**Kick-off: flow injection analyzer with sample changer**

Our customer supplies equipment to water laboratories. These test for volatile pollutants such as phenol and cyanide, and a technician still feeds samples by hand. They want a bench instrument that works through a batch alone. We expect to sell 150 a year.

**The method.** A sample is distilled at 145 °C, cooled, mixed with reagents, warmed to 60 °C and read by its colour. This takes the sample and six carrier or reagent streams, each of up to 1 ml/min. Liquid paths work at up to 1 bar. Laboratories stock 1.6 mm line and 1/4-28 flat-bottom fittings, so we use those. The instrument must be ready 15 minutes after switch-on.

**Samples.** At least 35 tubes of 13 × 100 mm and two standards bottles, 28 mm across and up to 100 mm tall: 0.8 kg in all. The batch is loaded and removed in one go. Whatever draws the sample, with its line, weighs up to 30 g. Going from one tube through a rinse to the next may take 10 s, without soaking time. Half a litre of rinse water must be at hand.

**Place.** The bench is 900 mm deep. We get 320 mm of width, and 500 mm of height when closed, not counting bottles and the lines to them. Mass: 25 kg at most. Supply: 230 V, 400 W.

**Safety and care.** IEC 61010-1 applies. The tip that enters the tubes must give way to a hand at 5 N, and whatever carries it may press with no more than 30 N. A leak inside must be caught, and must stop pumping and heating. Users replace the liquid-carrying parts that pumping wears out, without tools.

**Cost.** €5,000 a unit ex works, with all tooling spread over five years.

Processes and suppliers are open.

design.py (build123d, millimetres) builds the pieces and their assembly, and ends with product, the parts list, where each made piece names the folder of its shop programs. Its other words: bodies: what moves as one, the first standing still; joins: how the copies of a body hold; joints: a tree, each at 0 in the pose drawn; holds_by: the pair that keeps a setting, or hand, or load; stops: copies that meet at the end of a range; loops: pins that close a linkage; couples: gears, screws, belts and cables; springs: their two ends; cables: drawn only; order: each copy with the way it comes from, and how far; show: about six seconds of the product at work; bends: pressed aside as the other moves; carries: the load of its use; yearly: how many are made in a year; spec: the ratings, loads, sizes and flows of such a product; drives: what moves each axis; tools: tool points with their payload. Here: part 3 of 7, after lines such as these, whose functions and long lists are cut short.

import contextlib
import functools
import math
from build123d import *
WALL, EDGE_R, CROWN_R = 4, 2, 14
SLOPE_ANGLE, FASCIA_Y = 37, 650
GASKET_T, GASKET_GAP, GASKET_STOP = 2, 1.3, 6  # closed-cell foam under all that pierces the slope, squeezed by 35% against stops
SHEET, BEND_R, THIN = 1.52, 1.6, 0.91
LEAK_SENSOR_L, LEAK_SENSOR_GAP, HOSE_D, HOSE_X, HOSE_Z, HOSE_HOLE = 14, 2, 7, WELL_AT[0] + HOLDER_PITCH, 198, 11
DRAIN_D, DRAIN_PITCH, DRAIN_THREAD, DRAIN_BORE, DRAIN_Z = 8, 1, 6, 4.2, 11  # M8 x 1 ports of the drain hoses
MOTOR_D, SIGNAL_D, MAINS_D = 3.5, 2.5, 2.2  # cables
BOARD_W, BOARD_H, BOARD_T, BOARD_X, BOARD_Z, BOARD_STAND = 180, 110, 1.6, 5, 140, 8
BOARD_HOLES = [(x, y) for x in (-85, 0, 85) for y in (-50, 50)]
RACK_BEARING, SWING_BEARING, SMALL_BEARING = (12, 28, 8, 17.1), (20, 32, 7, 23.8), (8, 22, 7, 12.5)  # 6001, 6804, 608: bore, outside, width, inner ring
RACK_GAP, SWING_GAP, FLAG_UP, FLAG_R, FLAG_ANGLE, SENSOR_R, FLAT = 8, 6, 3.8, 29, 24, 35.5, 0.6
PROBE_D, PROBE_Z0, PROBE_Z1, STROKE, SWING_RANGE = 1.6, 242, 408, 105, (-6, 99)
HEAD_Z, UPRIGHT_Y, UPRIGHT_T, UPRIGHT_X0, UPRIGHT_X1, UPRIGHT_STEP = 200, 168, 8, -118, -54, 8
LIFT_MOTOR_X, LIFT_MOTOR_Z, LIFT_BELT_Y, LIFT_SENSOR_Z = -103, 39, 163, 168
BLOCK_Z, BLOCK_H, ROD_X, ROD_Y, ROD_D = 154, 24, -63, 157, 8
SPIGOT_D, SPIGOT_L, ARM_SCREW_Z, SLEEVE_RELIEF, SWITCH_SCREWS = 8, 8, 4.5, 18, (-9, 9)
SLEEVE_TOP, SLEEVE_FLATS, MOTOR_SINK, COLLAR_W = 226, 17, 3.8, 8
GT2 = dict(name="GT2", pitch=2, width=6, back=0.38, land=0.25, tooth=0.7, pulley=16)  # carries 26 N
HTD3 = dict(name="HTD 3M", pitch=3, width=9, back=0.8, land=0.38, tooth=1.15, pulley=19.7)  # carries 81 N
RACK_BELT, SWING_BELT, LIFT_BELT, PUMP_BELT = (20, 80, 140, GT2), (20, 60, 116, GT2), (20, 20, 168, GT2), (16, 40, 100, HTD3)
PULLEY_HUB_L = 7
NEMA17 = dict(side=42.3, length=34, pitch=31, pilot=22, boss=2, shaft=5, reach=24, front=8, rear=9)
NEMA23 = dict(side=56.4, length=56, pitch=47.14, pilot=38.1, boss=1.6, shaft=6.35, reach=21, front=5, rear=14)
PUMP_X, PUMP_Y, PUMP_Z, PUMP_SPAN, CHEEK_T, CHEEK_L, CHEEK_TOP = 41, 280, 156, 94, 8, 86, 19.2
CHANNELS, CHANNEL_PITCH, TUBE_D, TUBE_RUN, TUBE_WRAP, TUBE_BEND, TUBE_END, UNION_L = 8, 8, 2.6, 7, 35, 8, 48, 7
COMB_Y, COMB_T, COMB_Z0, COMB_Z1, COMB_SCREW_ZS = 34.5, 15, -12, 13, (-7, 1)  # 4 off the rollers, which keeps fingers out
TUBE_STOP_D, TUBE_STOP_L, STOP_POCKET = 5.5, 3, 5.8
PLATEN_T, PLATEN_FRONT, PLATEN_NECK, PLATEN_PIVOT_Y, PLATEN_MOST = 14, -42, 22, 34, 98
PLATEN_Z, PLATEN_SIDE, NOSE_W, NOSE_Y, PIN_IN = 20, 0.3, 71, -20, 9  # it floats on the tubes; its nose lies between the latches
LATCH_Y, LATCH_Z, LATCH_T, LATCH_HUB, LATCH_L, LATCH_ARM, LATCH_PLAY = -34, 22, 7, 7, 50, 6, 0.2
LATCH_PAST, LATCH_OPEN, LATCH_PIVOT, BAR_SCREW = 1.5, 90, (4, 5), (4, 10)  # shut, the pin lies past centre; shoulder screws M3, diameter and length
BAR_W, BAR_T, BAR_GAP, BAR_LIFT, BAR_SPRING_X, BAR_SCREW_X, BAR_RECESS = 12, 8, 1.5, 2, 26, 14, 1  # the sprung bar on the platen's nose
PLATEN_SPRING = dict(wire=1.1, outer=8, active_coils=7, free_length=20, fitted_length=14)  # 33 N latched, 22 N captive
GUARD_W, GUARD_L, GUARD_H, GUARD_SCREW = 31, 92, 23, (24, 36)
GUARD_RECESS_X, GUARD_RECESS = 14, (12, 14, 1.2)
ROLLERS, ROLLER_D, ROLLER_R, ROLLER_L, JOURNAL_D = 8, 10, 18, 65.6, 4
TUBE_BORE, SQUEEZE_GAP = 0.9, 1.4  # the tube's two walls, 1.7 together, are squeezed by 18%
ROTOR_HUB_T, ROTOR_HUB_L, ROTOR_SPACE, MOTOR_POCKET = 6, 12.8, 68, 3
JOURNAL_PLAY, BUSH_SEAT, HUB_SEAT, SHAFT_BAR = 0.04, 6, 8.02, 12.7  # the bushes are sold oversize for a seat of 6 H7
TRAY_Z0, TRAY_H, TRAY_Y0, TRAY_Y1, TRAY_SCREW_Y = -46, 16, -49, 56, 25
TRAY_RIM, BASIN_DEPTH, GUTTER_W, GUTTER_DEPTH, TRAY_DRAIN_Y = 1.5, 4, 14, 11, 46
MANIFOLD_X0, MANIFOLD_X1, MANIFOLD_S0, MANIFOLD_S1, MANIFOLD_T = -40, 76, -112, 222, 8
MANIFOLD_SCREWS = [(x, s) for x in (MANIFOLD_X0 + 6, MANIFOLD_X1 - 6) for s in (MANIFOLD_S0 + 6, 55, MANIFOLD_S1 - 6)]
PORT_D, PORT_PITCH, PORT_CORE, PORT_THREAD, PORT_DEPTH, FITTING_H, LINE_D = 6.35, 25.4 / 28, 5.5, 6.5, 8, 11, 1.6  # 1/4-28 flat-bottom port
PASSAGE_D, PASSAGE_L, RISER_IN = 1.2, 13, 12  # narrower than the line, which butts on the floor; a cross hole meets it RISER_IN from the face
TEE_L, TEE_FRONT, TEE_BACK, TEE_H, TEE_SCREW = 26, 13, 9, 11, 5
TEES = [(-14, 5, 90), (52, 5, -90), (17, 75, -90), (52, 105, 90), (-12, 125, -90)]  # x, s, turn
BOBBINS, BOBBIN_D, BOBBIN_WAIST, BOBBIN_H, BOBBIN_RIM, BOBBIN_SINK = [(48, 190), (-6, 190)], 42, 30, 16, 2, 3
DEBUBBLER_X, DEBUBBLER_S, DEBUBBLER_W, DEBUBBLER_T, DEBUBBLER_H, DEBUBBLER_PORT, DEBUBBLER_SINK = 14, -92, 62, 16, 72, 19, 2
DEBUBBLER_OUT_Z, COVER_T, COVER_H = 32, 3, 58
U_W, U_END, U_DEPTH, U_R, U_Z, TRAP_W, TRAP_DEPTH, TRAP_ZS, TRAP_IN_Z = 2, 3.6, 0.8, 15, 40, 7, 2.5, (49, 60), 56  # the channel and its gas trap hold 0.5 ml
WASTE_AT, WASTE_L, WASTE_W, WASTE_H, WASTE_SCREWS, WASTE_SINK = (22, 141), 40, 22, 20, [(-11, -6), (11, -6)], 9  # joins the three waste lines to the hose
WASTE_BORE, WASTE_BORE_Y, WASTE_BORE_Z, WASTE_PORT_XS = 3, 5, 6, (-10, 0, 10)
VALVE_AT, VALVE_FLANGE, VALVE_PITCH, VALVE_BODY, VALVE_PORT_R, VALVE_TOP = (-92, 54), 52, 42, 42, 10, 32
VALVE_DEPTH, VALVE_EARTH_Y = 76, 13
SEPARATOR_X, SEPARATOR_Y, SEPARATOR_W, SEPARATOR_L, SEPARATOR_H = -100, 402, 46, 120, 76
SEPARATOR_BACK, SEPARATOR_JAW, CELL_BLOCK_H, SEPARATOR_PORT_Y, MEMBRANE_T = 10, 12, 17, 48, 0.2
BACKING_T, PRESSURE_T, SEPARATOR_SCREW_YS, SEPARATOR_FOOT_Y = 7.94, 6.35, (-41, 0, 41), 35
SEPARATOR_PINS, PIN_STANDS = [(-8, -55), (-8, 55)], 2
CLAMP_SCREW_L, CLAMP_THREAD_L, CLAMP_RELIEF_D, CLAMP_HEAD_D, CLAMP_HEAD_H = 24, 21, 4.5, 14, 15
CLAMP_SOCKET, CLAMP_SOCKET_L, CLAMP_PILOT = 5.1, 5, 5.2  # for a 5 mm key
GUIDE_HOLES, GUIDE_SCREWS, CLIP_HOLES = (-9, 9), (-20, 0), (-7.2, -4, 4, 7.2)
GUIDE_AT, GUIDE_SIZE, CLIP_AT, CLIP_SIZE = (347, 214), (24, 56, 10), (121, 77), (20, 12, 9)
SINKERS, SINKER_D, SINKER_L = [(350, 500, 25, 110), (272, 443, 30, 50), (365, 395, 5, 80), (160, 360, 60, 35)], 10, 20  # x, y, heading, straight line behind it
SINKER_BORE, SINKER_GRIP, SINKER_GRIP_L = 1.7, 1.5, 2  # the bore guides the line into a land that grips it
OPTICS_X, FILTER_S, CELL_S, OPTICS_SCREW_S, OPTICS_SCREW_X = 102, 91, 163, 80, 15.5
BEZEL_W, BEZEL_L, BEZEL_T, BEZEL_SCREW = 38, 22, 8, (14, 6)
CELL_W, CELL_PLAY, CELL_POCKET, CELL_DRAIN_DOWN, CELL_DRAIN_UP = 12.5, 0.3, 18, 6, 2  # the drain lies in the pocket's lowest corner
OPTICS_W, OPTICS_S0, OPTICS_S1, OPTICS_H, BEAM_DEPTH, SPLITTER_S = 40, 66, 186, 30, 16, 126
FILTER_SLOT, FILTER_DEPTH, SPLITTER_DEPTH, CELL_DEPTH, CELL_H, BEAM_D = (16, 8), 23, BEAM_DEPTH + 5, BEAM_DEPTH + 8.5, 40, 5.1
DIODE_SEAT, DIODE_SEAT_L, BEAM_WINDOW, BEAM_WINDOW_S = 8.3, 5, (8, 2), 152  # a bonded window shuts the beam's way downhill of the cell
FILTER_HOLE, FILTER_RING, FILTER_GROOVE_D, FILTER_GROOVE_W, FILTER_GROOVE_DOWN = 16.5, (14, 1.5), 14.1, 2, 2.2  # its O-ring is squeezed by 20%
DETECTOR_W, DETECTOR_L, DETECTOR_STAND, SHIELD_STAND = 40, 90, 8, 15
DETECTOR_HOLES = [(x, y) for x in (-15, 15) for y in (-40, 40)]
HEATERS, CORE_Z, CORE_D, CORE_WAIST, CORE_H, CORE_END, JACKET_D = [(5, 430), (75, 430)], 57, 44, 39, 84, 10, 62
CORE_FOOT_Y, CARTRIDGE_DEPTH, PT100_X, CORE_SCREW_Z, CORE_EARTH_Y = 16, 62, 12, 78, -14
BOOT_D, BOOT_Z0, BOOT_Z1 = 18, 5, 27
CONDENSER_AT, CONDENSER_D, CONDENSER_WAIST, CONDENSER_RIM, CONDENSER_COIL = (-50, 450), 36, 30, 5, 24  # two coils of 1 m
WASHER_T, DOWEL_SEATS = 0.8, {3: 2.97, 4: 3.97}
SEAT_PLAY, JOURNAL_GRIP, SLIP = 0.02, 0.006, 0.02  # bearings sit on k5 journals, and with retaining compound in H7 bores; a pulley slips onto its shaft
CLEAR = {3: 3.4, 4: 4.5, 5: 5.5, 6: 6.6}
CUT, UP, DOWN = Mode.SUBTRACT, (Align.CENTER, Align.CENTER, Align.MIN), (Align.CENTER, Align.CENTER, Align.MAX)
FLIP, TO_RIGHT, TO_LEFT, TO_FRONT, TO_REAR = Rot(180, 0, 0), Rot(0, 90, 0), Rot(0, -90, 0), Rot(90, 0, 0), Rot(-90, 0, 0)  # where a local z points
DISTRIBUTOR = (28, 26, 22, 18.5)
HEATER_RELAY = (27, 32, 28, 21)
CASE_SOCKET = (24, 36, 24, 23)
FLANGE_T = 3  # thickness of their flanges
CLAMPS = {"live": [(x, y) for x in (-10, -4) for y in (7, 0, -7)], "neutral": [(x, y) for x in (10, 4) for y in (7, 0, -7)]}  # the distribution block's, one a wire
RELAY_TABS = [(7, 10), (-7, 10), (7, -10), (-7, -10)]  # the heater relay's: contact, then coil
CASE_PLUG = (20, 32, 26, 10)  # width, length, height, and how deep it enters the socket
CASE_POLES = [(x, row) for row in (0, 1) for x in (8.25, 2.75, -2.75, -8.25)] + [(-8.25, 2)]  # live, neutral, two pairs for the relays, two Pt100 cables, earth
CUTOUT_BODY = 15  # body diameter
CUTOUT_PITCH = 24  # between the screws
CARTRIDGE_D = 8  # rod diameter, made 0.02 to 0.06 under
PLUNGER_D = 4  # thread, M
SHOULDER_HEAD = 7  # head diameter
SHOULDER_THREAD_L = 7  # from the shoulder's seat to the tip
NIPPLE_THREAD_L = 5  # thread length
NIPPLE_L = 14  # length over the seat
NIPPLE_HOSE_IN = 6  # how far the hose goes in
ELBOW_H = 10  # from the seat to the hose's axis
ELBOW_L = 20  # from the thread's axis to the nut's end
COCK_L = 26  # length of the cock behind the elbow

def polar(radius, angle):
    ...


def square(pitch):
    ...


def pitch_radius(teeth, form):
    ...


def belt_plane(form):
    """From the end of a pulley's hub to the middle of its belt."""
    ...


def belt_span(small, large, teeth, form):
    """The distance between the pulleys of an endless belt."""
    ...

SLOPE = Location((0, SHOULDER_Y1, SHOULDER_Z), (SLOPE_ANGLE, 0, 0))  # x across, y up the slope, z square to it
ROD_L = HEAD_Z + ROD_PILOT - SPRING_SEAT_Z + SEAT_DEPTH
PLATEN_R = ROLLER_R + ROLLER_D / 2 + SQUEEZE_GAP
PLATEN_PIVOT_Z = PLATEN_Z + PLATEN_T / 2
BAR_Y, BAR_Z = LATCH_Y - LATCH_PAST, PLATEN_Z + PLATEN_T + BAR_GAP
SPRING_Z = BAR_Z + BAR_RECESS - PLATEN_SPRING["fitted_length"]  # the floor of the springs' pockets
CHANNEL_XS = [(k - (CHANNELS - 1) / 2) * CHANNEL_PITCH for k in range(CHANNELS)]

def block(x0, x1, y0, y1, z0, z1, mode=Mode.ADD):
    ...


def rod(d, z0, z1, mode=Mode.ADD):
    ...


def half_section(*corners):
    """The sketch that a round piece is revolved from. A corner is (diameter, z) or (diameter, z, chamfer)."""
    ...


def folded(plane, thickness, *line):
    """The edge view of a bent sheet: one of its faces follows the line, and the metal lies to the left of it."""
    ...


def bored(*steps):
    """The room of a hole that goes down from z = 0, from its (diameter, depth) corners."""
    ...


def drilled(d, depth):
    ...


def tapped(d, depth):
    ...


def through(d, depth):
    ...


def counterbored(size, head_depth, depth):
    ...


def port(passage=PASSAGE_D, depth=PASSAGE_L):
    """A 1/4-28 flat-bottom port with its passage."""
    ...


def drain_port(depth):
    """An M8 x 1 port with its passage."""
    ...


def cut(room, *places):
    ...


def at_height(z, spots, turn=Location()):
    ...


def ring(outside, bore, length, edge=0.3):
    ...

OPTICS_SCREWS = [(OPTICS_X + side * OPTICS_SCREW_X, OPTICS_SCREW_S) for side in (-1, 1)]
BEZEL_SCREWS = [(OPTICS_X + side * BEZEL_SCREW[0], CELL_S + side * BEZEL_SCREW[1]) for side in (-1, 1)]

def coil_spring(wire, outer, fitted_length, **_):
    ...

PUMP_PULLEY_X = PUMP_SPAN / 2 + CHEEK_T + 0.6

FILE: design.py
def make_pump_shaft():
    d, left, right = SMALL_BEARING[0], -PUMP_SPAN / 2 - SMALL_BEARING[2], PUMP_PULLEY_X + HTD3["pulley"]
    journal, half = d + JOURNAL_GRIP, ROTOR_SPACE / 2
    with BuildPart() as shaft:
        revolve(half_section((0, left), (journal, left, 0.5), (journal, -half), (SHAFT_BAR, -half, 0.3), (SHAFT_BAR, half, 0.3), (journal, half), (journal, -left), (d - SLIP, -left), (d - SLIP, right, 0.5), (0, right)), Axis.Z)
        for side in (-1, 1):
            block(d / 2 - FLAT, d, -d, d, side * (ROTOR_SPACE / 2 + 4), side * (PUMP_SPAN / 2 - 1), CUT)
        block(d / 2 - FLAT, d, -d, d, PUMP_PULLEY_X, right, CUT)
    return shaft.part


def make_rotor_hub():
    d, rim = HUB_SEAT, 2 * ROLLER_R + ROLLER_D
    with BuildPart() as hub:
        revolve(half_section((d, 0, 0.4), (rim, 0, 0.3), (rim, ROTOR_HUB_T, 0.3), (20, ROTOR_HUB_T), (20, ROTOR_HUB_L - 0.5, 0.3), (12, ROTOR_HUB_L - 0.5), (12, ROTOR_HUB_L), (d, ROTOR_HUB_L, 0.3)), Axis.Z)
        with PolarLocations(ROLLER_R, ROLLERS, 180 / ROLLERS):
            rod(BUSH_SEAT, 0, ROTOR_HUB_T, CUT)
        cut(through(3, 8), Pos(10, 0, ROTOR_HUB_T + 3) * TO_RIGHT)
    return hub.part


def make_pump_roller():
    d, half, end = JOURNAL_D - JOURNAL_PLAY, ROLLER_L / 2, ROTOR_SPACE / 2 + ROTOR_HUB_T - 1
    with BuildPart() as roller:
        revolve(half_section((0, -end), (d, -end, 0.3), (d, -half), (ROLLER_D, -half, 0.5), (ROLLER_D, half, 0.5), (d, half), (d, end, 0.3), (0, end)), Axis.Z)
    return roller.part


STOP_POCKETS = [Pos(x, COMB_T / 2, TUBE_RUN) * TO_REAR for x in CHANNEL_XS]


def slotted_comb():
    with BuildPart() as comb:
        block(-PUMP_SPAN / 2, PUMP_SPAN / 2, -COMB_T / 2, COMB_T / 2, COMB_Z0, COMB_Z1)
        for x in CHANNEL_XS:
            block(x - TUBE_D / 2 - 0.05, x + TUBE_D / 2 + 0.05, -COMB_T, COMB_T, TUBE_RUN - TUBE_D / 2, COMB_Z1, CUT)
    return comb.part


def make_tube_comb():
    """The tubes' tension seats their stops in round pockets, which the narrow slots don't let them leave upward."""
    with BuildPart() as comb:
        add(slotted_comb())
        cut(through(STOP_POCKET, TUBE_STOP_L), *STOP_POCKETS)
        cut(tapped(3, 9), *[Pos(side * PUMP_SPAN / 2, 0, z) * turn for side, turn in ((-1, TO_LEFT), (1, TO_RIGHT)) for z in COMB_SCREW_ZS])
    return comb.part


def make_pump_platen():
    """Hooked in at the rear and latched at the front, it is pressed by two springs onto the tubes, which hold its bed about SQUEEZE_GAP off the rollers."""
    wide, narrow, rear, top = PUMP_SPAN / 2 + CHEEK_T, PUMP_SPAN / 2 - PLATEN_SIDE, PLATEN_PIVOT_Y + 6, PLATEN_Z + PLATEN_T
    with BuildPart() as platen:
        with BuildSketch(Plane.XY.offset(PLATEN_Z)) as plan:
            side = [(NOSE_W / 2, PLATEN_FRONT), (NOSE_W / 2, NOSE_Y), (wide, NOSE_Y), (wide, PLATEN_NECK), (narrow, PLATEN_NECK), (narrow, rear)]
            Polygon(*side, *[(-x, y) for x, y in side[::-1]], align=None)
            fillet([v for v in plan.vertices() if abs(abs(v.X) - wide) > 0.1 or v.Y < 0], 3.3)
        extrude(amount=PLATEN_T)
        with Locations(TO_RIGHT):
            Cylinder(PLATEN_R, 4 * wide, mode=CUT)
        cut(through(PLATEN_SPRING["outer"] + 0.4, top - SPRING_Z), *[(side * BAR_SPRING_X, BAR_Y, top) for side in (-1, 1)])
        cut(tapped(3, SHOULDER_THREAD_L + 1), *[(side * BAR_SCREW_X, BAR_Y, top) for side in (-1, 1)])
        cut(drilled(DOWEL_SEATS[4], 12.5), Pos(-narrow, PLATEN_PIVOT_Y, PLATEN_PIVOT_Z) * TO_LEFT, Pos(narrow, PLATEN_PIVOT_Y, PLATEN_PIVOT_Z) * TO_RIGHT)
    return platen.part


def make_pressure_bar():
    """Rides on the platen's springs, captive on two shoulder screws; the latches draw its pins down by BAR_LIFT."""
    head, bore, sink = SHOULDER_HEAD + 0.5, BAR_SCREW[0] + 0.3, BAR_GAP + BAR_T + BAR_LIFT - BAR_SCREW[1]
    with BuildPart() as bar:
        with BuildSketch():
            RectangleRounded(NOSE_W, BAR_W, 2)
        extrude(amount=BAR_T)
        cut(through(PLATEN_SPRING["outer"] + 0.4, BAR_RECESS), *[Pos(side * BAR_SPRING_X, 0) * FLIP for side in (-1, 1)])
        cut(bored((head, 0), (head, sink), (bore, sink), (bore, BAR_T), (0, BAR_T)), *[(side * BAR_SCREW_X, 0, BAR_T) for side in (-1, 1)])
        cut(drilled(DOWEL_SEATS[4], PIN_IN + 0.5), Pos(-NOSE_W / 2, 0, BAR_T / 2) * TO_LEFT, Pos(NOSE_W / 2, 0, BAR_T / 2) * TO_RIGHT)
    return bar.part


def make_platen_latch():
    """Its origin is the pivot, with x to the rear and y up. Shut, the bar's pin lies in its corner, past centre; open, its front lies on the comb."""
    front, corner, under = COMB_Z1 - LATCH_Z, -LATCH_PAST - 2, BAR_Z + BAR_T / 2 + 2 - LATCH_Z
    with BuildPart() as latch:
        with BuildSketch() as plan:
            corners = {(front, -LATCH_HUB): LATCH_HUB - 0.5, (LATCH_HUB, -LATCH_HUB): LATCH_HUB - 0.5, (LATCH_HUB, LATCH_HUB): LATCH_HUB - 0.5, (corner, LATCH_HUB): 3, (corner, under): 1.6,
                       (LATCH_L, under): 2.5, (LATCH_L, under + LATCH_ARM): 2.5, (front, under + LATCH_ARM): 5}  # each with its radius
            Polygon(*corners, align=None)
            for point, radius in corners.items():
                fillet(plan.vertices().sort_by_distance((*point, 0))[0], radius)
        extrude(amount=LATCH_T / 2, both=True)
        cut(through(3, LATCH_T), (0, 0, LATCH_T / 2))
    return latch.part


def make_platen_spring():
    return coil_spring(**PLATEN_SPRING)

def make_pump_guard():
    with BuildPart() as guard:
        block(0, GUARD_W, -GUARD_L / 2, GUARD_L / 2, 0, GUARD_H)
        fillet(guard.edges().filter_by(Axis.Z), 2)
        with BuildSketch():  # room for the pulley
            RectangleRounded(2 * HTD3["pulley"] + 3, 48, 5)
        extrude(amount=GUARD_H - 2.5, mode=CUT)
        with BuildSketch(Plane.XY.offset(GUARD_H)):
            with Locations((GUARD_RECESS_X, 0)):
                RectangleRounded(*GUARD_RECESS[:2], 3.5)
        extrude(amount=-GUARD_RECESS[2], mode=CUT)
        cut(counterbored(4, GUARD_H - 10, GUARD_H), *[(GUARD_SCREW[0], y * GUARD_SCREW[1], GUARD_H) for y in (-1, 1)])
    return guard.part


def make_drip_tray():
    """Between rotor and motor, it reaches under both spillways of the bay; its gutter drains into the well."""
    middle, inside = (TRAY_Y0 + TRAY_Y1) / 2, TRAY_Y1 - TRAY_Y0 - 2 * TRAY_RIM
    with BuildPart() as tray:
        block(-PUMP_SPAN / 2, PUMP_SPAN / 2, TRAY_Y0, TRAY_Y1, 0, TRAY_H)
        with BuildSketch(Plane.XY.offset(TRAY_H)):
            with Locations((0, middle)):
                RectangleRounded(PUMP_SPAN - 2 * TRAY_RIM, inside, 3.5)
        extrude(amount=-BASIN_DEPTH, mode=CUT)
        with BuildSketch(Plane.XY.offset(TRAY_H)):
            with Locations((0, middle)):
                SlotOverall(inside - 3, GUTTER_W, rotation=90)
        extrude(amount=-GUTTER_DEPTH, mode=CUT)
        cut(tapped(3, 9), *[Pos(side * PUMP_SPAN / 2, y * TRAY_SCREW_Y, TRAY_H / 2) * turn for side, turn in ((-1, TO_LEFT), (1, TO_RIGHT)) for y in (-1, 1)])
        cut(through(DRAIN_D, TRAY_H), (0, TRAY_DRAIN_Y, TRAY_H))
    return tray.part


# ================================================================ chemistry
DEBUBBLER_SCREWS = [(DEBUBBLER_X + side * 20, DEBUBBLER_S) for side in (-1, 1)]
TEE_PLACES = [Location((x, s, MANIFOLD_T), (0, 0, turn)) for x, s, turn in TEES]
TEE_PORTS = [Pos(-TEE_L / 2, 0, TEE_H / 2) * TO_LEFT, Pos(TEE_L / 2, 0, TEE_H / 2) * TO_RIGHT, Pos(0, -TEE_FRONT, TEE_H / 2) * TO_FRONT]
DEBUBBLER_PORTS = [Pos(DEBUBBLER_PORT, 0, DEBUBBLER_H), Pos(-DEBUBBLER_PORT, 0, DEBUBBLER_H), Pos(-DEBUBBLER_W / 2, 0, DEBUBBLER_OUT_Z) * TO_LEFT]  # stream in, gas out, liquid out
CELL_BLOCK_W = SEPARATOR_W - SEPARATOR_BACK
CELL_BLOCK_PORTS = [Pos(CELL_BLOCK_W / 2, y * SEPARATOR_PORT_Y, -CELL_BLOCK_H / 2) * TO_RIGHT for y in (-1, 1)]
WASTE_PLACE = Pos(*WASTE_AT, MANIFOLD_T)
WASTE_INLETS, WASTE_OUTLET = [Pos(x, WASTE_BORE_Y, WASTE_H) for x in WASTE_PORT_XS], Pos(WASTE_L / 2, WASTE_BORE_Y, WASTE_BORE_Z) * TO_RIGHT


def make_manifold_plate():
    with BuildPart() as plate:
        with BuildSketch():
            with Locations(((MANIFOLD_X0 + MANIFOLD_X1) / 2, (MANIFOLD_S0 + MANIFOLD_S1) / 2)):
                RectangleRounded(MANIFOLD_X1 - MANIFOLD_X0, MANIFOLD_S1 - MANIFOLD_S0, 4)
        extrude(amount=MANIFOLD_T)
        cut(through(CLEAR[3], MANIFOLD_T), *at_height(MANIFOLD_T, MANIFOLD_SCREWS))
        cut(through(3, MANIFOLD_T), *at_height(MANIFOLD_T, BOBBINS), *[place * Pos(0, TEE_SCREW) for place in TEE_PLACES], *[WASTE_PLACE * Pos(at) for at in WASTE_SCREWS])
        cut(counterbored(3, DEBUBBLER_SINK, MANIFOLD_T), *at_height(0, DEBUBBLER_SCREWS, FLIP))
    return plate.part


def make_mixing_tee():
    with BuildPart() as tee:
        block(-TEE_L / 2, TEE_L / 2, -TEE_FRONT, TEE_BACK, 0, TEE_H)
        fillet(tee.edges().filter_by(Axis.Z), 4)
        cut(port(), *TEE_PORTS)
        cut(through(CLEAR[3], TEE_H), (0, TEE_SCREW, TEE_H))
    return tee.part


def make_waste_union():
    """The three waste lines come down into one bore, which leads to the hose."""
    with BuildPart() as union:
        Box(WASTE_L, WASTE_W, WASTE_H, align=UP)
        fillet(union.edges().filter_by(Axis.Z), 1.5)
        cut(port(WASTE_BORE, WASTE_L / 2 - WASTE_PORT_XS[0] + 1.5), WASTE_OUTLET)
        cut(port(depth=WASTE_H - WASTE_BORE_Z), *WASTE_INLETS)
        cut(counterbored(3, WASTE_SINK, WASTE_H), *at_height(WASTE_H, WASTE_SCREWS))
    return union.part


def make_bobbin():
    with BuildPart() as bobbin:
        revolve(half_section((CLEAR[3], 0), (BOBBIN_D, 0), (BOBBIN_D, BOBBIN_RIM), (BOBBIN_WAIST, BOBBIN_RIM), (BOBBIN_WAIST, BOBBIN_H - BOBBIN_RIM), (BOBBIN_D, BOBBIN_H - BOBBIN_RIM), (BOBBIN_D, BOBBIN_H, 0.5), (CLEAR[3], BOBBIN_H)), Axis.Z)
        cut(counterbored(3, BOBBIN_SINK, BOBBIN_H), (0, 0, BOBBIN_H))
    return bobbin.part


def make_debubbler():
    """Stands upright on the manifold. The stream comes round the U into the side of a trap; gas is drawn off its top, and the liquid leaves its foot."""
    front, x, top = Plane.XZ.offset(DEBUBBLER_T / 2), DEBUBBLER_PORT, DEBUBBLER_H - RISER_IN
    with BuildPart() as part:
        block(-DEBUBBLER_W / 2, DEBUBBLER_W / 2, -DEBUBBLER_T / 2, DEBUBBLER_T / 2, -DEBUBBLER_T, DEBUBBLER_H)
        split(bisect_by=Plane.XY.rotated((SLOPE_ANGLE, 0, 0)))
        with BuildSketch(front):
            with BuildLine(mode=Mode.PRIVATE) as way:
                Line((x, top), (x, U_Z))
                ThreePointArc((x, U_Z), (x - U_R, U_Z - U_R), (x - 2 * U_R, U_Z))
                FilletPolyline((x - 2 * U_R, U_Z), (x - 2 * U_R, TRAP_IN_Z), (-x, TRAP_IN_Z), radius=3)
            SlotArc(way.wire(), U_W)
            with Locations((-x, (DEBUBBLER_OUT_Z + TRAP_ZS[0]) / 2)):
                SlotCenterToCenter(TRAP_ZS[0] - DEBUBBLER_OUT_Z, U_W, rotation=90)
            with Locations((x, top), (-x, DEBUBBLER_OUT_Z)):
                Circle(U_END / 2)
        extrude(amount=-U_DEPTH, mode=CUT)
        with BuildSketch(front):
            with Locations((-x, sum(TRAP_ZS) / 2)):
                SlotCenterToCenter(TRAP_ZS[1] - TRAP_ZS[0], TRAP_W, rotation=90)
        extrude(amount=-TRAP_DEPTH, mode=CUT)
        cut(port(), *DEBUBBLER_PORTS)
        cut(drilled(PASSAGE_D, DEBUBBLER_T / 2 + 1), *[Location(front) * Pos(at) for at in ((x, top), (-x, top), (-x, DEBUBBLER_OUT_Z))])
        cut(tapped(3, 7), *[Rot(SLOPE_ANGLE, 0, 0) * Pos(x - DEBUBBLER_X, 0) * FLIP for x, _ in DEBUBBLER_SCREWS])
    return part.part


def make_debubbler_cover():
    """Bonded on, it closes channel and trap."""
    with BuildPart() as cover:
        Box(DEBUBBLER_W, COVER_H, COVER_T, align=UP)
    return cover.part


SEPARATOR_SCREW_X = SEPARATOR_BACK / 2


def make_separator_frame():
    with BuildPart() as frame:
        Box(SEPARATOR_W, SEPARATOR_L, SEPARATOR_H, align=UP)
        block(SEPARATOR_BACK - SEPARATOR_W / 2, SEPARATOR_W, -SEPARATOR_L, SEPARATOR_L, SEPARATOR_JAW, SEPARATOR_H - SEPARATOR_JAW, CUT)
        cut(through(6, SEPARATOR_JAW), *[(SEPARATOR_SCREW_X, y, SEPARATOR_H) for y in SEPARATOR_SCREW_YS])
        cut(tapped(4, 7.5), *[Pos(0, y * SEPARATOR_FOOT_Y) * FLIP for y in (-1, 1)])
        cut(through(3.1, SEPARATOR_JAW), *[(SEPARATOR_SCREW_X + x, y, SEPARATOR_JAW) for x, y in SEPARATOR_PINS])
    return frame.part


def make_separator_block():
    """Two of them face each other across the membrane, each with a shallow channel between its ports."""
    riser = CELL_BLOCK_W / 2 - RISER_IN
    with BuildPart() as part:
        Box(CELL_BLOCK_W, SEPARATOR_L, CELL_BLOCK_H, align=DOWN)
        with BuildSketch():
            SlotCenterToCenter(2 * SEPARATOR_PORT_Y, 4, rotation=90)
            with Locations(*[(riser / 2, y * SEPARATOR_PORT_Y) for y in (-1, 1)]):
                SlotCenterToCenter(riser, 4)
        extrude(amount=-0.6, mode=CUT)
        cut(port(), *CELL_BLOCK_PORTS)
        cut(drilled(PASSAGE_D, CELL_BLOCK_H / 2 + 1), *[(riser, y * SEPARATOR_PORT_Y, 0) for y in (-1, 1)])
        cut(through(3.1, CELL_BLOCK_H), *SEPARATOR_PINS)
    return part.part


def make_backing_plate():
    with BuildPart() as plate:
        Box(CELL_BLOCK_W, SEPARATOR_L, BACKING_T, align=UP)
        cut(through(DOWEL_SEATS[3], BACKING_T), *at_height(BACKING_T, SEPARATOR_PINS))
    return plate.part


def make_pressure_plate():
    with BuildPart() as plate:
        Box(CELL_BLOCK_W, SEPARATOR_L, PRESSURE_T, align=UP)
        cut(through(3.1, PRESSURE_T), *at_height(PRESSURE_T, SEPARATOR_PINS))
    return plate.part


def make_separator_screw():
    with BuildPart() as screw:
        revolve(half_section((0, 0), (6, 0, 0.8), (6, CLAMP_THREAD_L), (CLAMP_RELIEF_D, CLAMP_THREAD_L), (CLAMP_RELIEF_D, CLAMP_SCREW_L), (CLAMP_HEAD_D, CLAMP_SCREW_L, 0.6), (CLAMP_HEAD_D, CLAMP_SCREW_L + CLAMP_HEAD_H, 0.8), (0, CLAMP_SCREW_L + CLAMP_HEAD_H)), Axis.Z)
        cut(drilled(CLAMP_PILOT, CLAMP_SOCKET_L + 2), (0, 0, CLAMP_SCREW_L + CLAMP_HEAD_H))
        with BuildSketch(Plane.XY.offset(CLAMP_SCREW_L + CLAMP_HEAD_H)):
            RegularPolygon(CLAMP_SOCKET / 2, 6, major_radius=False)
        extrude(amount=-CLAMP_SOCKET_L, mode=CUT)
    return screw.part


def make_line_guide():
    with BuildPart() as guide:
        Box(*GUIDE_SIZE, align=UP)
        cut(through(5, GUIDE_SIZE[0]), *[Pos(-GUIDE_SIZE[0] / 2, y, GUIDE_SIZE[2] / 2) * TO_LEFT for y in GUIDE_HOLES])
        cut(through(3, GUIDE_SIZE[2]), *[(0, y, GUIDE_SIZE[2]) for y in GUIDE_SCREWS])
    return guide.part


def make_line_clip():
    with BuildPart() as clip:
        Box(*CLIP_SIZE, align=UP)
        cut(through(2, CLIP_SIZE[1]), *[Pos(x, CLIP_SIZE[1] / 2, CLIP_SIZE[2] / 2) * TO_REAR for x in CLIP_HOLES])
        cut(through(3, CLIP_SIZE[2]), (0, 0, CLIP_SIZE[2]))
    return clip.part


def make_sinker():
    with BuildPart() as sinker:
        revolve(half_section((SINKER_GRIP, 0), (SINKER_D, 0, 1), (SINKER_D, SINKER_L, 1), (SINKER_GRIP, SINKER_L)), Axis.Z)
        cut(drilled(SINKER_BORE, SINKER_L - SINKER_GRIP_L), FLIP)
    return sinker.part


def make_heater_core():  # the reaction coil is wound in its waist
    with BuildPart() as core:
        revolve(half_section((0, 0), (CORE_D, 0, 0.5), (CORE_D, CORE_END), (CORE_WAIST, CORE_END), (CORE_WAIST, CORE_H - CORE_END), (CORE_D, CORE_H - CORE_END), (CORE_D, CORE_H, 0.5), (0, CORE_H)), Axis.Z)
        cut(through(CARTRIDGE_D, CARTRIDGE_DEPTH), (0, 0, CORE_H))
        cut(tapped(4, 10), (PT100_X, 0, CORE_H), (0, CORE_EARTH_Y, CORE_H), *[Pos(0, y * CORE_FOOT_Y) * FLIP for y in (-1, 1)])
        cut(tapped(3, 7), *[Pos(x * CUTOUT_PITCH / 2, 0) * FLIP for x in (-1, 1)])
        cut(bored((4, 0), (4, 10), (3, 10.3), (3, CORE_D / 2 - 2), (0, CORE_D / 2 - 2)), Pos(-CORE_D / 2, 0, CORE_SCREW_Z) * TO_LEFT)
    return core.part


CONDENSER_H = 3 * CONDENSER_RIM + 2 * CONDENSER_COIL
CONDENSER_WAISTS = [(z, z + CONDENSER_COIL) for z in (CONDENSER_RIM, 2 * CONDENSER_RIM + CONDENSER_COIL)]


def make_condenser_core():
    """Both streams from the separator are wound on it, and give their heat to the base plate before they meet acrylic."""
    waists = [corner for low, high in CONDENSER_WAISTS for corner in ((CONDENSER_D, low), (CONDENSER_WAIST, low), (CONDENSER_WAIST, high), (CONDENSER_D, high))]
    with BuildPart() as core:
        revolve(half_section((0, 0), (CONDENSER_D, 0, 0.5), *waists, (CONDENSER_D, CONDENSER_H, 0.5), (0, CONDENSER_H)), Axis.Z)
        cut(tapped(4, 12), FLIP)
    return core.part


OPTICS_DOWN = WALL + GASKET_GAP
OPTICS = SLOPE * Pos(OPTICS_X, 0, -OPTICS_DOWN)
CELL_DRAIN = Pos(-OPTICS_W / 2, CELL_S - CELL_DRAIN_DOWN, CELL_DRAIN_UP - CELL_DEPTH) * TO_LEFT
DETECTOR = OPTICS * Pos(0, SPLITTER_S, -OPTICS_H) * Rot(0, 180, 0)
LAMP_PLACE, SAMPLE_DIODE, REFERENCE_DIODE = Pos(0, OPTICS_S0, -BEAM_DEPTH) * TO_FRONT, Pos(0, OPTICS_S1, -BEAM_DEPTH) * TO_REAR, Pos(-OPTICS_W / 2, SPLITTER_S, -BEAM_DEPTH) * TO_LEFT


def make_optical_block():
    """The beam runs from the lamp through filter, splitter, window and flow cell; a gasket closes the pockets, and the cell's is drained."""
    screws = [(x - OPTICS_X, s) for x, s in OPTICS_SCREWS + BEZEL_SCREWS]
    with BuildPart() as part:
        block(-OPTICS_W / 2, OPTICS_W / 2, OPTICS_S0, OPTICS_S1, -OPTICS_H, 0)
        fillet(part.edges().filter_by(Axis.Z), 2)
        with Locations(*screws):  # the gasket's stops
            rod(GASKET_STOP, 0, GASKET_GAP)
        with BuildSketch():
            with Locations((0, FILTER_S)):
                SlotOverall(FILTER_SLOT[0] + 0.2, FILTER_SLOT[1] + 0.2)
        extrude(amount=-FILTER_DEPTH, mode=CUT)
        cut(through(14.5, SPLITTER_DEPTH), (0, SPLITTER_S, 0))
        cut(through(CELL_POCKET, CELL_DEPTH), (0, CELL_S, 0))
        cut(drain_port(OPTICS_W / 2 - 4), CELL_DRAIN)
        cut(through(BEAM_D, SPLITTER_S - OPTICS_S0 - 4), LAMP_PLACE)
        for diode, step_in, reach in ((SAMPLE_DIODE, OPTICS_S1 - BEAM_WINDOW_S, OPTICS_S1 - SPLITTER_S - 4), (REFERENCE_DIODE, DIODE_SEAT_L, OPTICS_W / 2 - 4)):
            cut(bored((DIODE_SEAT, 0), (DIODE_SEAT, step_in), (BEAM_D, step_in), (BEAM_D, reach), (0, reach)), diode)
        cut(tapped(3, 7), *at_height(GASKET_GAP, screws))
        cut(tapped(3, 7), *[Pos(x, SPLITTER_S + y, -OPTICS_H) * FLIP for x, y in DETECTOR_HOLES])
    return part.part


def make_filter_holder():
    with BuildPart() as holder:
        with BuildSketch():
            RectangleRounded(20, 20, 2)
        extrude(amount=5)
        with BuildSketch():
            SlotOverall(*FILTER_SLOT)
        extrude(amount=0.5 - OPTICS_DOWN - FILTER_DEPTH)
        rod(FILTER_HOLE - 0.2, -WALL - 0.5, 0)  # the neck and its groove
        with Locations((0, 0, -FILTER_GROOVE_DOWN)):
            add(sleeve(FILTER_HOLE, FILTER_GROOVE_D, -FILTER_GROOVE_W / 2, FILTER_GROOVE_W / 2), mode=CUT)
        cut(bored((8.1, 0), (8.1, 4), (6, 4), (6, FILTER_SLOT[1]), (0, FILTER_SLOT[1])), Pos(0, -FILTER_SLOT[1] / 2, -OPTICS_DOWN - BEAM_DEPTH) * TO_FRONT)
    return holder.part


def make_cell_bezel():
    """Keys the square flow cell, which a ball plunger presses against one side."""
    with BuildPart() as bezel:
        with BuildSketch():
            RectangleRounded(BEZEL_W, BEZEL_L, 3)
            with Locations((CELL_PLAY / 2, 0)):
                Rectangle(CELL_W + CELL_PLAY, CELL_W + CELL_PLAY, mode=CUT)
        extrude(amount=BEZEL_T)
        cut(through(CLEAR[3], BEZEL_T), *[(x - OPTICS_X, s - CELL_S, BEZEL_T) for x, s in BEZEL_SCREWS])
        cut(through(PLUNGER_D, BEZEL_W / 2), Pos(BEZEL_W / 2, 0, BEZEL_T / 2) * TO_RIGHT)
    return bezel.part


def make_detector_shield():
    half, skirt = DETECTOR_W / 2 + 1.5, SHIELD_STAND - 1
    with BuildPart() as shield:
        extrude(folded(Plane.XZ, THIN, (-half, -skirt), (-half, 0), (half, 0), (half, -skirt)), amount=DETECTOR_L / 2, both=True)
        cut(through(CLEAR[3], THIN), *at_height(THIN, DETECTOR_HOLES))
    return shield.part


def circuit_board(width, length, holes):
    with BuildPart() as board:
        with BuildSketch():
            Rectangle(width, length)
            with Locations(*holes):
                Circle(3.2 / 2, mode=CUT)
        extrude(amount=BOARD_T)
    return board.part


def make_main_board():
    return circuit_board(BOARD_W, BOARD_H, BOARD_HOLES)


def make_photometer_board():
    return circuit_board(DETECTOR_W, DETECTOR_L, DETECTOR_HOLES)


# ================================================================ bought parts
def socket_screw(size, length, *head):
    """head: its (diameter, z) corners, from the shank to the top."""
    key, top = {3: 2.5, 4: 3, 5: 4, 6: 5}[size] if head[-1][1] >= size else {3: 2, 4: 2.5, 5: 3}[size], head[-1][1]
    with BuildPart() as screw:
        revolve(half_section((0, -length), (size, -length, 0.12 * size), *head, (0, top)), Axis.Z)
        with BuildSketch(Plane.XY.offset(top)):
            RegularPolygon(key / 2, 6, major_radius=False)
        extrude(amount=-0.4 * size, mode=CUT)
    return screw.part


def make_cap_screw(size, length):  # ISO 4762
    head = {3: 5.5, 4: 7, 5: 8.5, 6: 10}[size]
    return socket_screw(size, length, (size, 0), (head, 0), (head, size, 0.1 * size))


def make_button_screw(size, length):  # ISO 7380
    return socket_screw(size, length, (size, 0), (1.9 * size, 0), (1.9 * size, 0.1 * size), (1.55 * size, 0.36 * size), (0.9 * size, 0.55 * size))


def make_countersunk_screw(size, length):  # ISO 10642
    return socket_screw(size, length, (size, -0.62 * size), (2.24 * size, 0))


def make_set_screw(size, length):  # ISO 4026
    with BuildPart() as screw:
        revolve(half_section((0, -length), (size, -length, 0.12 * size), (size, 0), (0, 0)), Axis.Z)
        with BuildSketch():
            RegularPolygon(size / 4, 6, major_radius=False)
        extrude(amount=-2, mode=CUT)
    return screw.part


def make_nut(size):  # ISO 4032
    flats, height = {3: (5.5, 2.4), 4: (7, 3.2), 5: (8, 4.7)}[size]
    with BuildPart() as nut:
        with BuildSketch():
            RegularPolygon(flats / 2, 6, major_radius=False)
            Circle(size / 2, mode=CUT)
        extrude(amount=height)
    return nut.part


def make_lock_nut(size):  # ISO 10511
    collar, low, top = {4: (6.5, 3.2, 5), 5: (7.5, 4.7, 6.2)}[size]
    with BuildPart() as nut:
        add(make_nut(size))
        revolve(half_section((size, low), (collar, low), (collar - 1.1, top), (size, top)), Axis.Z)
    return nut.part


def sleeve(outside, bore, z0, z1):
    with BuildPart() as part:
        rod(outside, z0, z1)
        rod(bore, z0, z1, CUT)
    return part.part


def make_pin(d, length):
    with BuildPart() as pin:
        revolve(half_section((0, 0), (d, 0, 0.1 * d), (d, length, 0.1 * d), (0, length)), Axis.Z)
    return pin.part


def make_clinch_nut():
    with BuildPart() as nut:
        revolve(half_section((4, -0.9), (5.4, -0.9), (5.4, 0), (7.9, 0), (7.9, 2), (4, 2)), Axis.Z)
    return nut.part


def make_standoff(length):
    """Hexagon standoff M3, male below and female above."""
    with BuildPart() as standoff:
        with BuildSketch():
            RegularPolygon(5.5 / 2, 6, major_radius=False)
        extrude(amount=length)
        rod(3, -6, 0)
        rod(3, length - min(length - 1, 7), length, CUT)
    return standoff.part


def make_inner_ring(bearing):
    with BuildPart() as part:
        revolve(half_section((bearing[0], 0, 0.3), (bearing[3], 0), (bearing[3], bearing[2]), (bearing[0], bearing[2], 0.3)), Axis.Z)
    return part.part


def make_outer_ring(bearing):
    """With its balls and seals, which lie back from the faces."""
    bore, (_, outside, width, inner) = bearing[3] + 0.1, bearing
    seal = outside - 0.45 * (outside - inner)
    with BuildPart() as part:
        revolve(half_section((bore, 0.3), (seal, 0.3), (seal, 0), (outside, 0, 0.3), (outside, width, 0.3), (seal, width), (seal, width - 0.3), (bore, width - 0.3)), Axis.Z)
    return part.part


def stepper_slice(size, top, bottom):
    with BuildPart() as part:
        block(-size["side"] / 2, size["side"] / 2, -size["side"] / 2, size["side"] / 2, bottom, top)
        chamfer(part.edges().filter_by(Axis.Z), 4)
        if size is NEMA23 and top < 0:  # room for the heads of its screws
            for angle in range(45, 360, 90):
                with Locations(Rot(0, 0, angle) * Pos(size["pitch"] / math.sqrt(2), 0)):
                    rod(9.6, bottom, top, CUT)
                    block(0, 20, -4.8, 4.8, bottom, top, CUT)
    return part.part


def make_stepper_caps(size):
    """The flange lies on z = 0 and the shaft points up; the lead's socket is at -y."""
    with BuildPart() as caps:
        add(stepper_slice(size, 0, -size["front"]))
        add(stepper_slice(size, size["rear"] - size["length"], -size["length"]))
        rod(size["pilot"], 0, size["boss"])
        rod(size["shaft"] + 0.2, 1 - size["front"], size["boss"], CUT)
        block(-8, 8, -size["side"] / 2 - 5, -size["side"] / 2, 1 - size["length"], 8 - size["length"])
        cut(through(3, 4.5) if size is NEMA17 else through(5.1, size["front"]), *square(size["pitch"]))
    return caps.part


def make_stepper_stator(size):
    return stepper_slice(size, -size["front"], size["rear"] - size["length"])


def make_stepper_shaft(size):
    d = size["shaft"]
    with BuildPart() as shaft:
        revolve(half_section((0, 1.2 - size["front"]), (d, 1.2 - size["front"]), (d, size["reach"], 0.3), (0, size["reach"])), Axis.Z)
        block(d / 2 - 0.5, d, -d, d, size["reach"] - 15, size["reach"], CUT)
    return shaft.part


def toothed_rim(teeth, form, phase=0):
    outside, depth, pitch = pitch_radius(teeth, form) - form["land"], 1.1 * form["tooth"], form["pitch"]
    with BuildSketch() as rim:
        Circle(outside)
        with PolarLocations(outside, teeth, phase):
            Polygon((-depth, -0.25 * pitch), (0.3, -0.39 * pitch), (0.3, 0.39 * pitch), (-depth, 0.25 * pitch), align=None, mode=CUT)
    return rim.sketch


def make_pulley(form, teeth, bore, hub, screw, phase=0, plunger=False):
    """The hub stands on z = 0 with its set screw at +x."""
    flange, face = 2 * pitch_radius(teeth, form) + 3.3, form["width"] + 1
    low = belt_plane(form) - face / 2
    with BuildPart() as pulley:
        rod(hub, 0, PULLEY_HUB_L)
        rod(flange, PULLEY_HUB_L, low)
        extrude(Pos(0, 0, low) * toothed_rim(teeth, form, phase), amount=face)
        rod(flange, low + face, form["pulley"])
        rod(bore, 0, form["pulley"], CUT)
        cut(through(screw, hub / 2), Pos(hub / 2, 0, PULLEY_HUB_L / 2) * TO_RIGHT)
        if plunger:
            cut(through(PLUNGER_D, hub / 2), Pos(-hub / 2, 0, PULLEY_HUB_L / 2) * TO_LEFT)
    return pulley.part


def make_idler_wheel():
    width = GT2["width"]
    with BuildPart() as wheel:
        extrude(toothed_rim(LIFT_BELT[1], GT2), amount=width / 2 + 0.5, both=True)
        for side in (-1, 1):
            rod(16, side * (width / 2 + 0.5), side * (width / 2 + 1.3))
        rod(9.1, -width, width, CUT)
        for side in (-1, 1):
            rod(10.2, side * (width / 2 + 0.9), side * width, CUT)
    return wheel.part


def make_idler_sleeve():
    half = UPRIGHT_Y - LIFT_BELT_Y
    with BuildPart() as part:
        rod(9, -half, half)
        for side in (-1, 1):
            rod(10, side * (GT2["width"] / 2 + 1.2), side * half)
        rod(5.05, -half, half, CUT)
    return part.part


def make_belt(small, large, teeth, form):
    """The motor's pulley is at the origin and the other along +x; a tooth lies at each end of that line."""
    span, r1, r2 = belt_span(small, large, teeth, form), pitch_radius(small, form), pitch_radius(large, form)
    pitch, back = form["pitch"], form["back"]
    wrap = math.pi / 2 + math.asin((r2 - r1) / span)
    run = span * math.sin(wrap)

    def point(s, out):
        side, s = (1, s) if 0 <= s <= teeth * pitch / 2 else (-1, -s % (teeth * pitch))
        along = min(max(s - r2 * wrap, 0), run)
        angle = min(s / r2, wrap) + max(s - r2 * wrap - run, 0) / r1
        centre, radius = span * (1 - along / run), r2 + (r1 - r2) * along / run + out
        return centre + radius * math.cos(angle), side * radius * math.sin(angle)

    tooth = [(-0.325, 0), (-0.175, form["tooth"]), (0.175, form["tooth"]), (0.325, 0)]  # pitches along, depth
    with BuildPart() as belt:
        with BuildSketch():
            with BuildLine():
                ends = [point(way * s, back) for way in (1, -1) for s in (r2 * wrap, r2 * wrap + run)]
                ThreePointArc(ends[2], (span + r2 + back, 0), ends[0])
                Line(ends[0], ends[1])
                ThreePointArc(ends[1], (-r1 - back, 0), ends[3])
                Line(ends[3], ends[2])
            make_face()
            Polygon(*[point((k + s) * pitch, -form["land"] - depth) for k in range(teeth) for s, depth in tooth], align=None, mode=CUT)
        extrude(amount=form["width"] / 2, both=True)
    return belt.part


def make_optical_switch():
    """It stands on z = 0 with its fork to -x, its slot level and its plug to +x."""
    with BuildPart() as switch:
        block(-3.5, 3.5, -12.5, 12.5, 0, 3)
        block(-12, 3.5, -3.2, 3.2, 0, 9)
        block(-12, -4, -4, 4, 3, 6, CUT)
        block(3.5, 9, -4, 4, 0.5, 6)
        cut(through(3.2, 3), *[(0, y, 3) for y in SWITCH_SCREWS])
    return switch.part


def make_guide_rod():
    with BuildPart() as part:
        revolve(half_section((0, 0), (ROD_D - 0.01, 0, 0.4), (ROD_D - 0.01, ROD_L, 0.4), (0, ROD_L)), Axis.Z)
        cut(drilled(4, 13), FLIP)
    return part.part


def make_stop_collar():  # DIN 705 A
    with BuildPart() as collar:
        add(ring(16, ROD_D, COLLAR_W))
        cut(through(4, 8), Pos(8, 0, COLLAR_W / 2) * TO_RIGHT)
    return collar.part


def make_roller_bush():
    with BuildPart() as bush:
        revolve(half_section((JOURNAL_D, -1, 0.3), (9, -1), (9, 0), (BUSH_SEAT, 0), (BUSH_SEAT, 5, 0.3), (JOURNAL_D, 5)), Axis.Z)
    return bush.part


def make_pump_tube():
    """Two-stop tube, drawn over the rollers and hooked into the combs, with a union for a 1.6 mm line at each end."""
    y, z = polar(PLATEN_R - TUBE_D / 2, 90 - TUBE_WRAP)
    knee = y + (z - TUBE_RUN) / math.tan(math.radians(TUBE_WRAP))
    with BuildPart() as tube:
        with BuildLine(Plane.YZ) as path:
            FilletPolyline((-TUBE_END, TUBE_RUN), (-knee, TUBE_RUN), (-y, z), radius=TUBE_BEND)
            ThreePointArc((-y, z), (0, PLATEN_R - TUBE_D / 2), (y, z))
            FilletPolyline((y, z), (knee, TUBE_RUN), (TUBE_END, TUBE_RUN), radius=TUBE_BEND)
        with BuildSketch(Plane.XZ.offset(TUBE_END)):
            with Locations((0, TUBE_RUN)):
                Circle(TUBE_D / 2)
                Circle(TUBE_BORE / 2, mode=CUT)
        sweep(path=path.wire())
        with Locations(*[Pos(0, *polar(ROLLER_R, 90 + side * 180 / ROLLERS)) * TO_RIGHT for side in (-1, 1)]):
            Cylinder(ROLLER_D / 2 - TUBE_BORE, 2 * TUBE_D, mode=CUT)  # two rollers dent the wall; the bore, which they shut, is drawn open
        with Locations(*[Pos(0, side * (COMB_Y + (COMB_T - TUBE_STOP_L) / 2), TUBE_RUN) * TO_FRONT for side in (-1, 1)]):
            add(sleeve(TUBE_STOP_D, TUBE_D - 0.4, -TUBE_STOP_L / 2, TUBE_STOP_L / 2))
        with Locations(Pos(0, TUBE_END, TUBE_RUN) * TO_REAR, Pos(0, -TUBE_END, TUBE_RUN) * TO_FRONT):
            add(sleeve(4, LINE_D, -1, UNION_L))
    return tube.part


def make_fitting(head=8.5, bore=LINE_D):
    """Flangeless nut 1/4-28 with its ferrule, for 1.6 mm tube; the port's face is z = 0."""
    neck = 2 if head < 10 else 5
    with BuildPart() as nut:
        revolve(half_section((bore, -PORT_DEPTH), (5, -PORT_DEPTH), (5, -6), (PORT_D, -6, 0.5), (PORT_D, neck), (head, neck), (head, FITTING_H + neck - 2, 0.8), (bore, FITTING_H + neck - 2)), Axis.Z)
    return nut.part

def make_valve_drive():
    """Flange, gear head, stepper and position switches."""
    with BuildPart() as drive:
        with BuildSketch():
            RectangleRounded(VALVE_FLANGE, VALVE_FLANGE, 5)
            with Locations(*square(VALVE_PITCH)):
                Circle(CLEAR[3] / 2, mode=CUT)
        extrude(amount=4)
        rod(34, 4, 12)
        rod(VALVE_BODY, -VALVE_DEPTH, 0)
        rod(8.1, -20, 8, CUT)
        rod(26.2, 8, 12, CUT)
        block(-8, 8, -4, 4, -VALVE_DEPTH - 5, -VALVE_DEPTH)
        cut(through(4, 8), Pos(0, VALVE_EARTH_Y, -VALVE_DEPTH) * FLIP)
    return drive.part


def make_valve_rotor():
    with BuildPart() as rotor:
        rod(8, -19.9, 8.1)
        rod(26, 8.1, 12)
        with BuildSketch(Plane.XY.offset(12)):
            for angle in (0, 120, 240):
                SlotArc(Edge.make_circle(VALVE_PORT_R, start_angle=angle, end_angle=angle + 60), 1)
        extrude(amount=-0.5, mode=CUT)
    return rotor.part


def make_valve_stator():
    with BuildPart() as stator:
        rod(32, 12, 21)
        with PolarLocations(VALVE_PORT_R, 6):
            rod(7.5, 21, VALVE_TOP)
            rod(LINE_D, 14, VALVE_TOP, CUT)
            rod(0.8, 12, 14, CUT)
    return stator.part


def make_grommet(hole, bore, panel=SHEET, lip=2.5):
    outside = hole + 2 * lip
    with BuildPart() as grommet:
        revolve(half_section((bore, -panel - 2), (outside, -panel - 2, 1), (outside, -panel), (hole, -panel), (hole, 0), (outside, 0), (outside, 2, 1), (bore, 2)), Axis.Z)
    return grommet.part


def make_hose_nipple(thread, flats, bore, hose):
    """It seats on z = 0 with its sealing ring; its nut clamps the hose on a barb, which is left out."""
    stop = NIPPLE_L - NIPPLE_HOSE_IN
    with BuildPart() as nipple:
        revolve(half_section((0, -NIPPLE_THREAD_L), (thread, -NIPPLE_THREAD_L, 0.4), (thread, 0), (flats - 0.5, 0), (flats - 0.5, NIPPLE_L, 0.8), (hose, NIPPLE_L), (hose, stop), (0, stop)), Axis.Z)
        with BuildSketch():
            RegularPolygon(flats / 2, 6, major_radius=False)
        extrude(amount=4)
        rod(bore, -NIPPLE_THREAD_L, stop, CUT)
    return nipple.part


def make_drain_elbow():
    """It seats on z = 0; the body swivels, and the hose leaves along x."""
    with BuildPart() as elbow:
        revolve(half_section((0, -NIPPLE_THREAD_L), (DRAIN_D, -NIPPLE_THREAD_L, 0.4), (DRAIN_D, 0), (11, 0), (11, ELBOW_H + 5.5, 1.5), (0, ELBOW_H + 5.5)), Axis.Z)
        with Locations(Pos(0, 0, ELBOW_H) * TO_RIGHT):
            rod(10, 0, ELBOW_L)
            rod(DRAIN_BORE, 0, ELBOW_L, CUT)
            rod(HOSE_D, ELBOW_L - NIPPLE_HOSE_IN, ELBOW_L, CUT)
        rod(4, -NIPPLE_THREAD_L, ELBOW_H + 3, CUT)
    return elbow.part


def make_drain_cock():
    """A hose goes in at each end; the plug, drawn shut, stands on the bench with its knob up."""
    with BuildPart() as cock:
        rod(10, 0, COCK_L)
        with Locations(Pos(0, 0, COCK_L / 2) * TO_REAR):
            rod(9, -DRAIN_Z, 8)
            rod(11, 8, 12)
        for z in (0, COCK_L - NIPPLE_HOSE_IN):
            rod(HOSE_D, z, z + NIPPLE_HOSE_IN, CUT)
    return cock.part


def make_o_ring(bore, cord):
    with BuildPart() as seal:
        Torus((bore + cord) / 2, cord / 2)
    return seal.part


def make_probe_collar():
    with BuildPart() as collar:
        revolve(half_section((PROBE_D, 0), (3.6, 0), (3.6, 1), (2.2, 3.5), (PROBE_D, 3.5)), Axis.Z)
    return collar.part


def make_beam_window():
    with BuildPart() as glass:
        rod(BEAM_WINDOW[0], 0, BEAM_WINDOW[1])
    return glass.part


def make_cutout_boot():
    """Grips the cut-out's body and both wires, and seals the tabs in."""
    with BuildPart() as boot:
        revolve(half_section((CUTOUT_BODY - 0.3, BOOT_Z0), (BOOT_D, BOOT_Z0), (BOOT_D, BOOT_Z1, 1), (0, BOOT_Z1), (0, BOOT_Z1 - 2), (CUTOUT_BODY - 0.3, BOOT_Z1 - 2)), Axis.Z)
        cut(through(MAINS_D, 2), *[(x, 0, BOOT_Z1) for x in (-6, 6)])
    return boot.part


def flanged_unit(width, length, height, screw, entries):
    """entries: the places at which wires go in."""
    with BuildPart() as unit:
        Box(width, length, height, align=UP)
        with BuildSketch():
            RectangleRounded(12, 2 * screw + 9, 3)
        extrude(amount=FLANGE_T)
        cut(through(CLEAR[4], FLANGE_T), *[(0, side * screw, FLANGE_T) for side in (-1, 1)])
        cut(through(3, 6), *entries)
    return unit.part


SOCKET_POLES = [Pos(x, -CASE_SOCKET[1] / 2, 19 - 7 * row) * TO_FRONT for x, row in CASE_POLES]
PLUG_POLES = [Pos(x, 10 * (row - 1), CASE_PLUG[2]) for x, row in CASE_POLES]


def make_distribution_block():
    return flanged_unit(*DISTRIBUTOR, at_height(DISTRIBUTOR[2], CLAMPS["live"] + CLAMPS["neutral"]))


def make_heater_relay():
    return flanged_unit(*HEATER_RELAY, at_height(HEATER_RELAY[2], RELAY_TABS))


def plug_outline(play):
    """One corner is cut off as its key."""
    with BuildSketch() as outline:
        Rectangle(CASE_PLUG[0] + play, CASE_PLUG[1] + play)
        chamfer(outline.vertices().sort_by_distance((CASE_PLUG[0], CASE_PLUG[1], 0))[0], 3)
    return outline.sketch


def make_case_socket():
    with BuildPart() as part:
        add(flanged_unit(*CASE_SOCKET, SOCKET_POLES))
        extrude(Pos(0, 0, CASE_SOCKET[2]) * plug_outline(0.2), amount=-CASE_PLUG[3], mode=CUT)
    return part.part


def make_case_plug():
    with BuildPart() as plug:
        extrude(plug_outline(0), amount=CASE_PLUG[2])
        cut(through(3, 6), *PLUG_POLES)
    return plug.part


def make_led(d):
    with BuildPart() as led:
        rod(d + 0.8, 0, 1)
        rod(d, 1, 1 + 1.5 * d)
        fillet(led.edges().sort_by(Axis.Z)[-1], d / 2 - 0.1)
        block(-1.5, 1.5, -0.25, 0.25, -4, 0)
    return led.part


def make_photodiode():
    with BuildPart() as can:
        rod(8.2, -4.5, 0)
        rod(9.1, 0, 0.6)
        block(-2.7, 2.7, -0.25, 0.25, 0.6, 5)
    return can.part


def make_splitter():
    with BuildPart() as cube:
        Box(10, 10, 10, align=UP)
    return cube.part


def make_flow_cell():
    with BuildPart() as cell:
        Box(12.5, 12.5, CELL_H - 4, align=UP)
        cut(through(3, 12.5), Pos(0, -6.25, 8.5) * TO_FRONT)
        with Locations((-3.2, 0), (3.2, 0)):
            rod(4.5, CELL_H - 4, CELL_H)
            rod(LINE_D, CELL_H - 8, CELL_H, CUT)
    return cell.part


def make_threaded_sensor(thread, length, body):
    with BuildPart() as sensor:
        rod(thread, -length, 0)
        with BuildSketch():
            RegularPolygon(body / 2, 6, major_radius=False)
        extrude(amount=5)
        rod(thread, 5, 12)
    return sensor.part


JACKET_WAYS, JACKET_WAY_X = (CORE_END + 3, CORE_H - CORE_END - 3), CORE_WAIST / 2 + 1


def make_heater_jacket():
    with BuildPart() as jacket:
        add(sleeve(JACKET_D, CORE_D - 1, 0, CORE_H))  # stretched over the core
        cut(through(4, JACKET_D / 2), *[Pos(side * JACKET_WAY_X, JACKET_D / 2, z) * TO_REAR for side, z in zip((1, -1), JACKET_WAYS)])
    return jacket.part
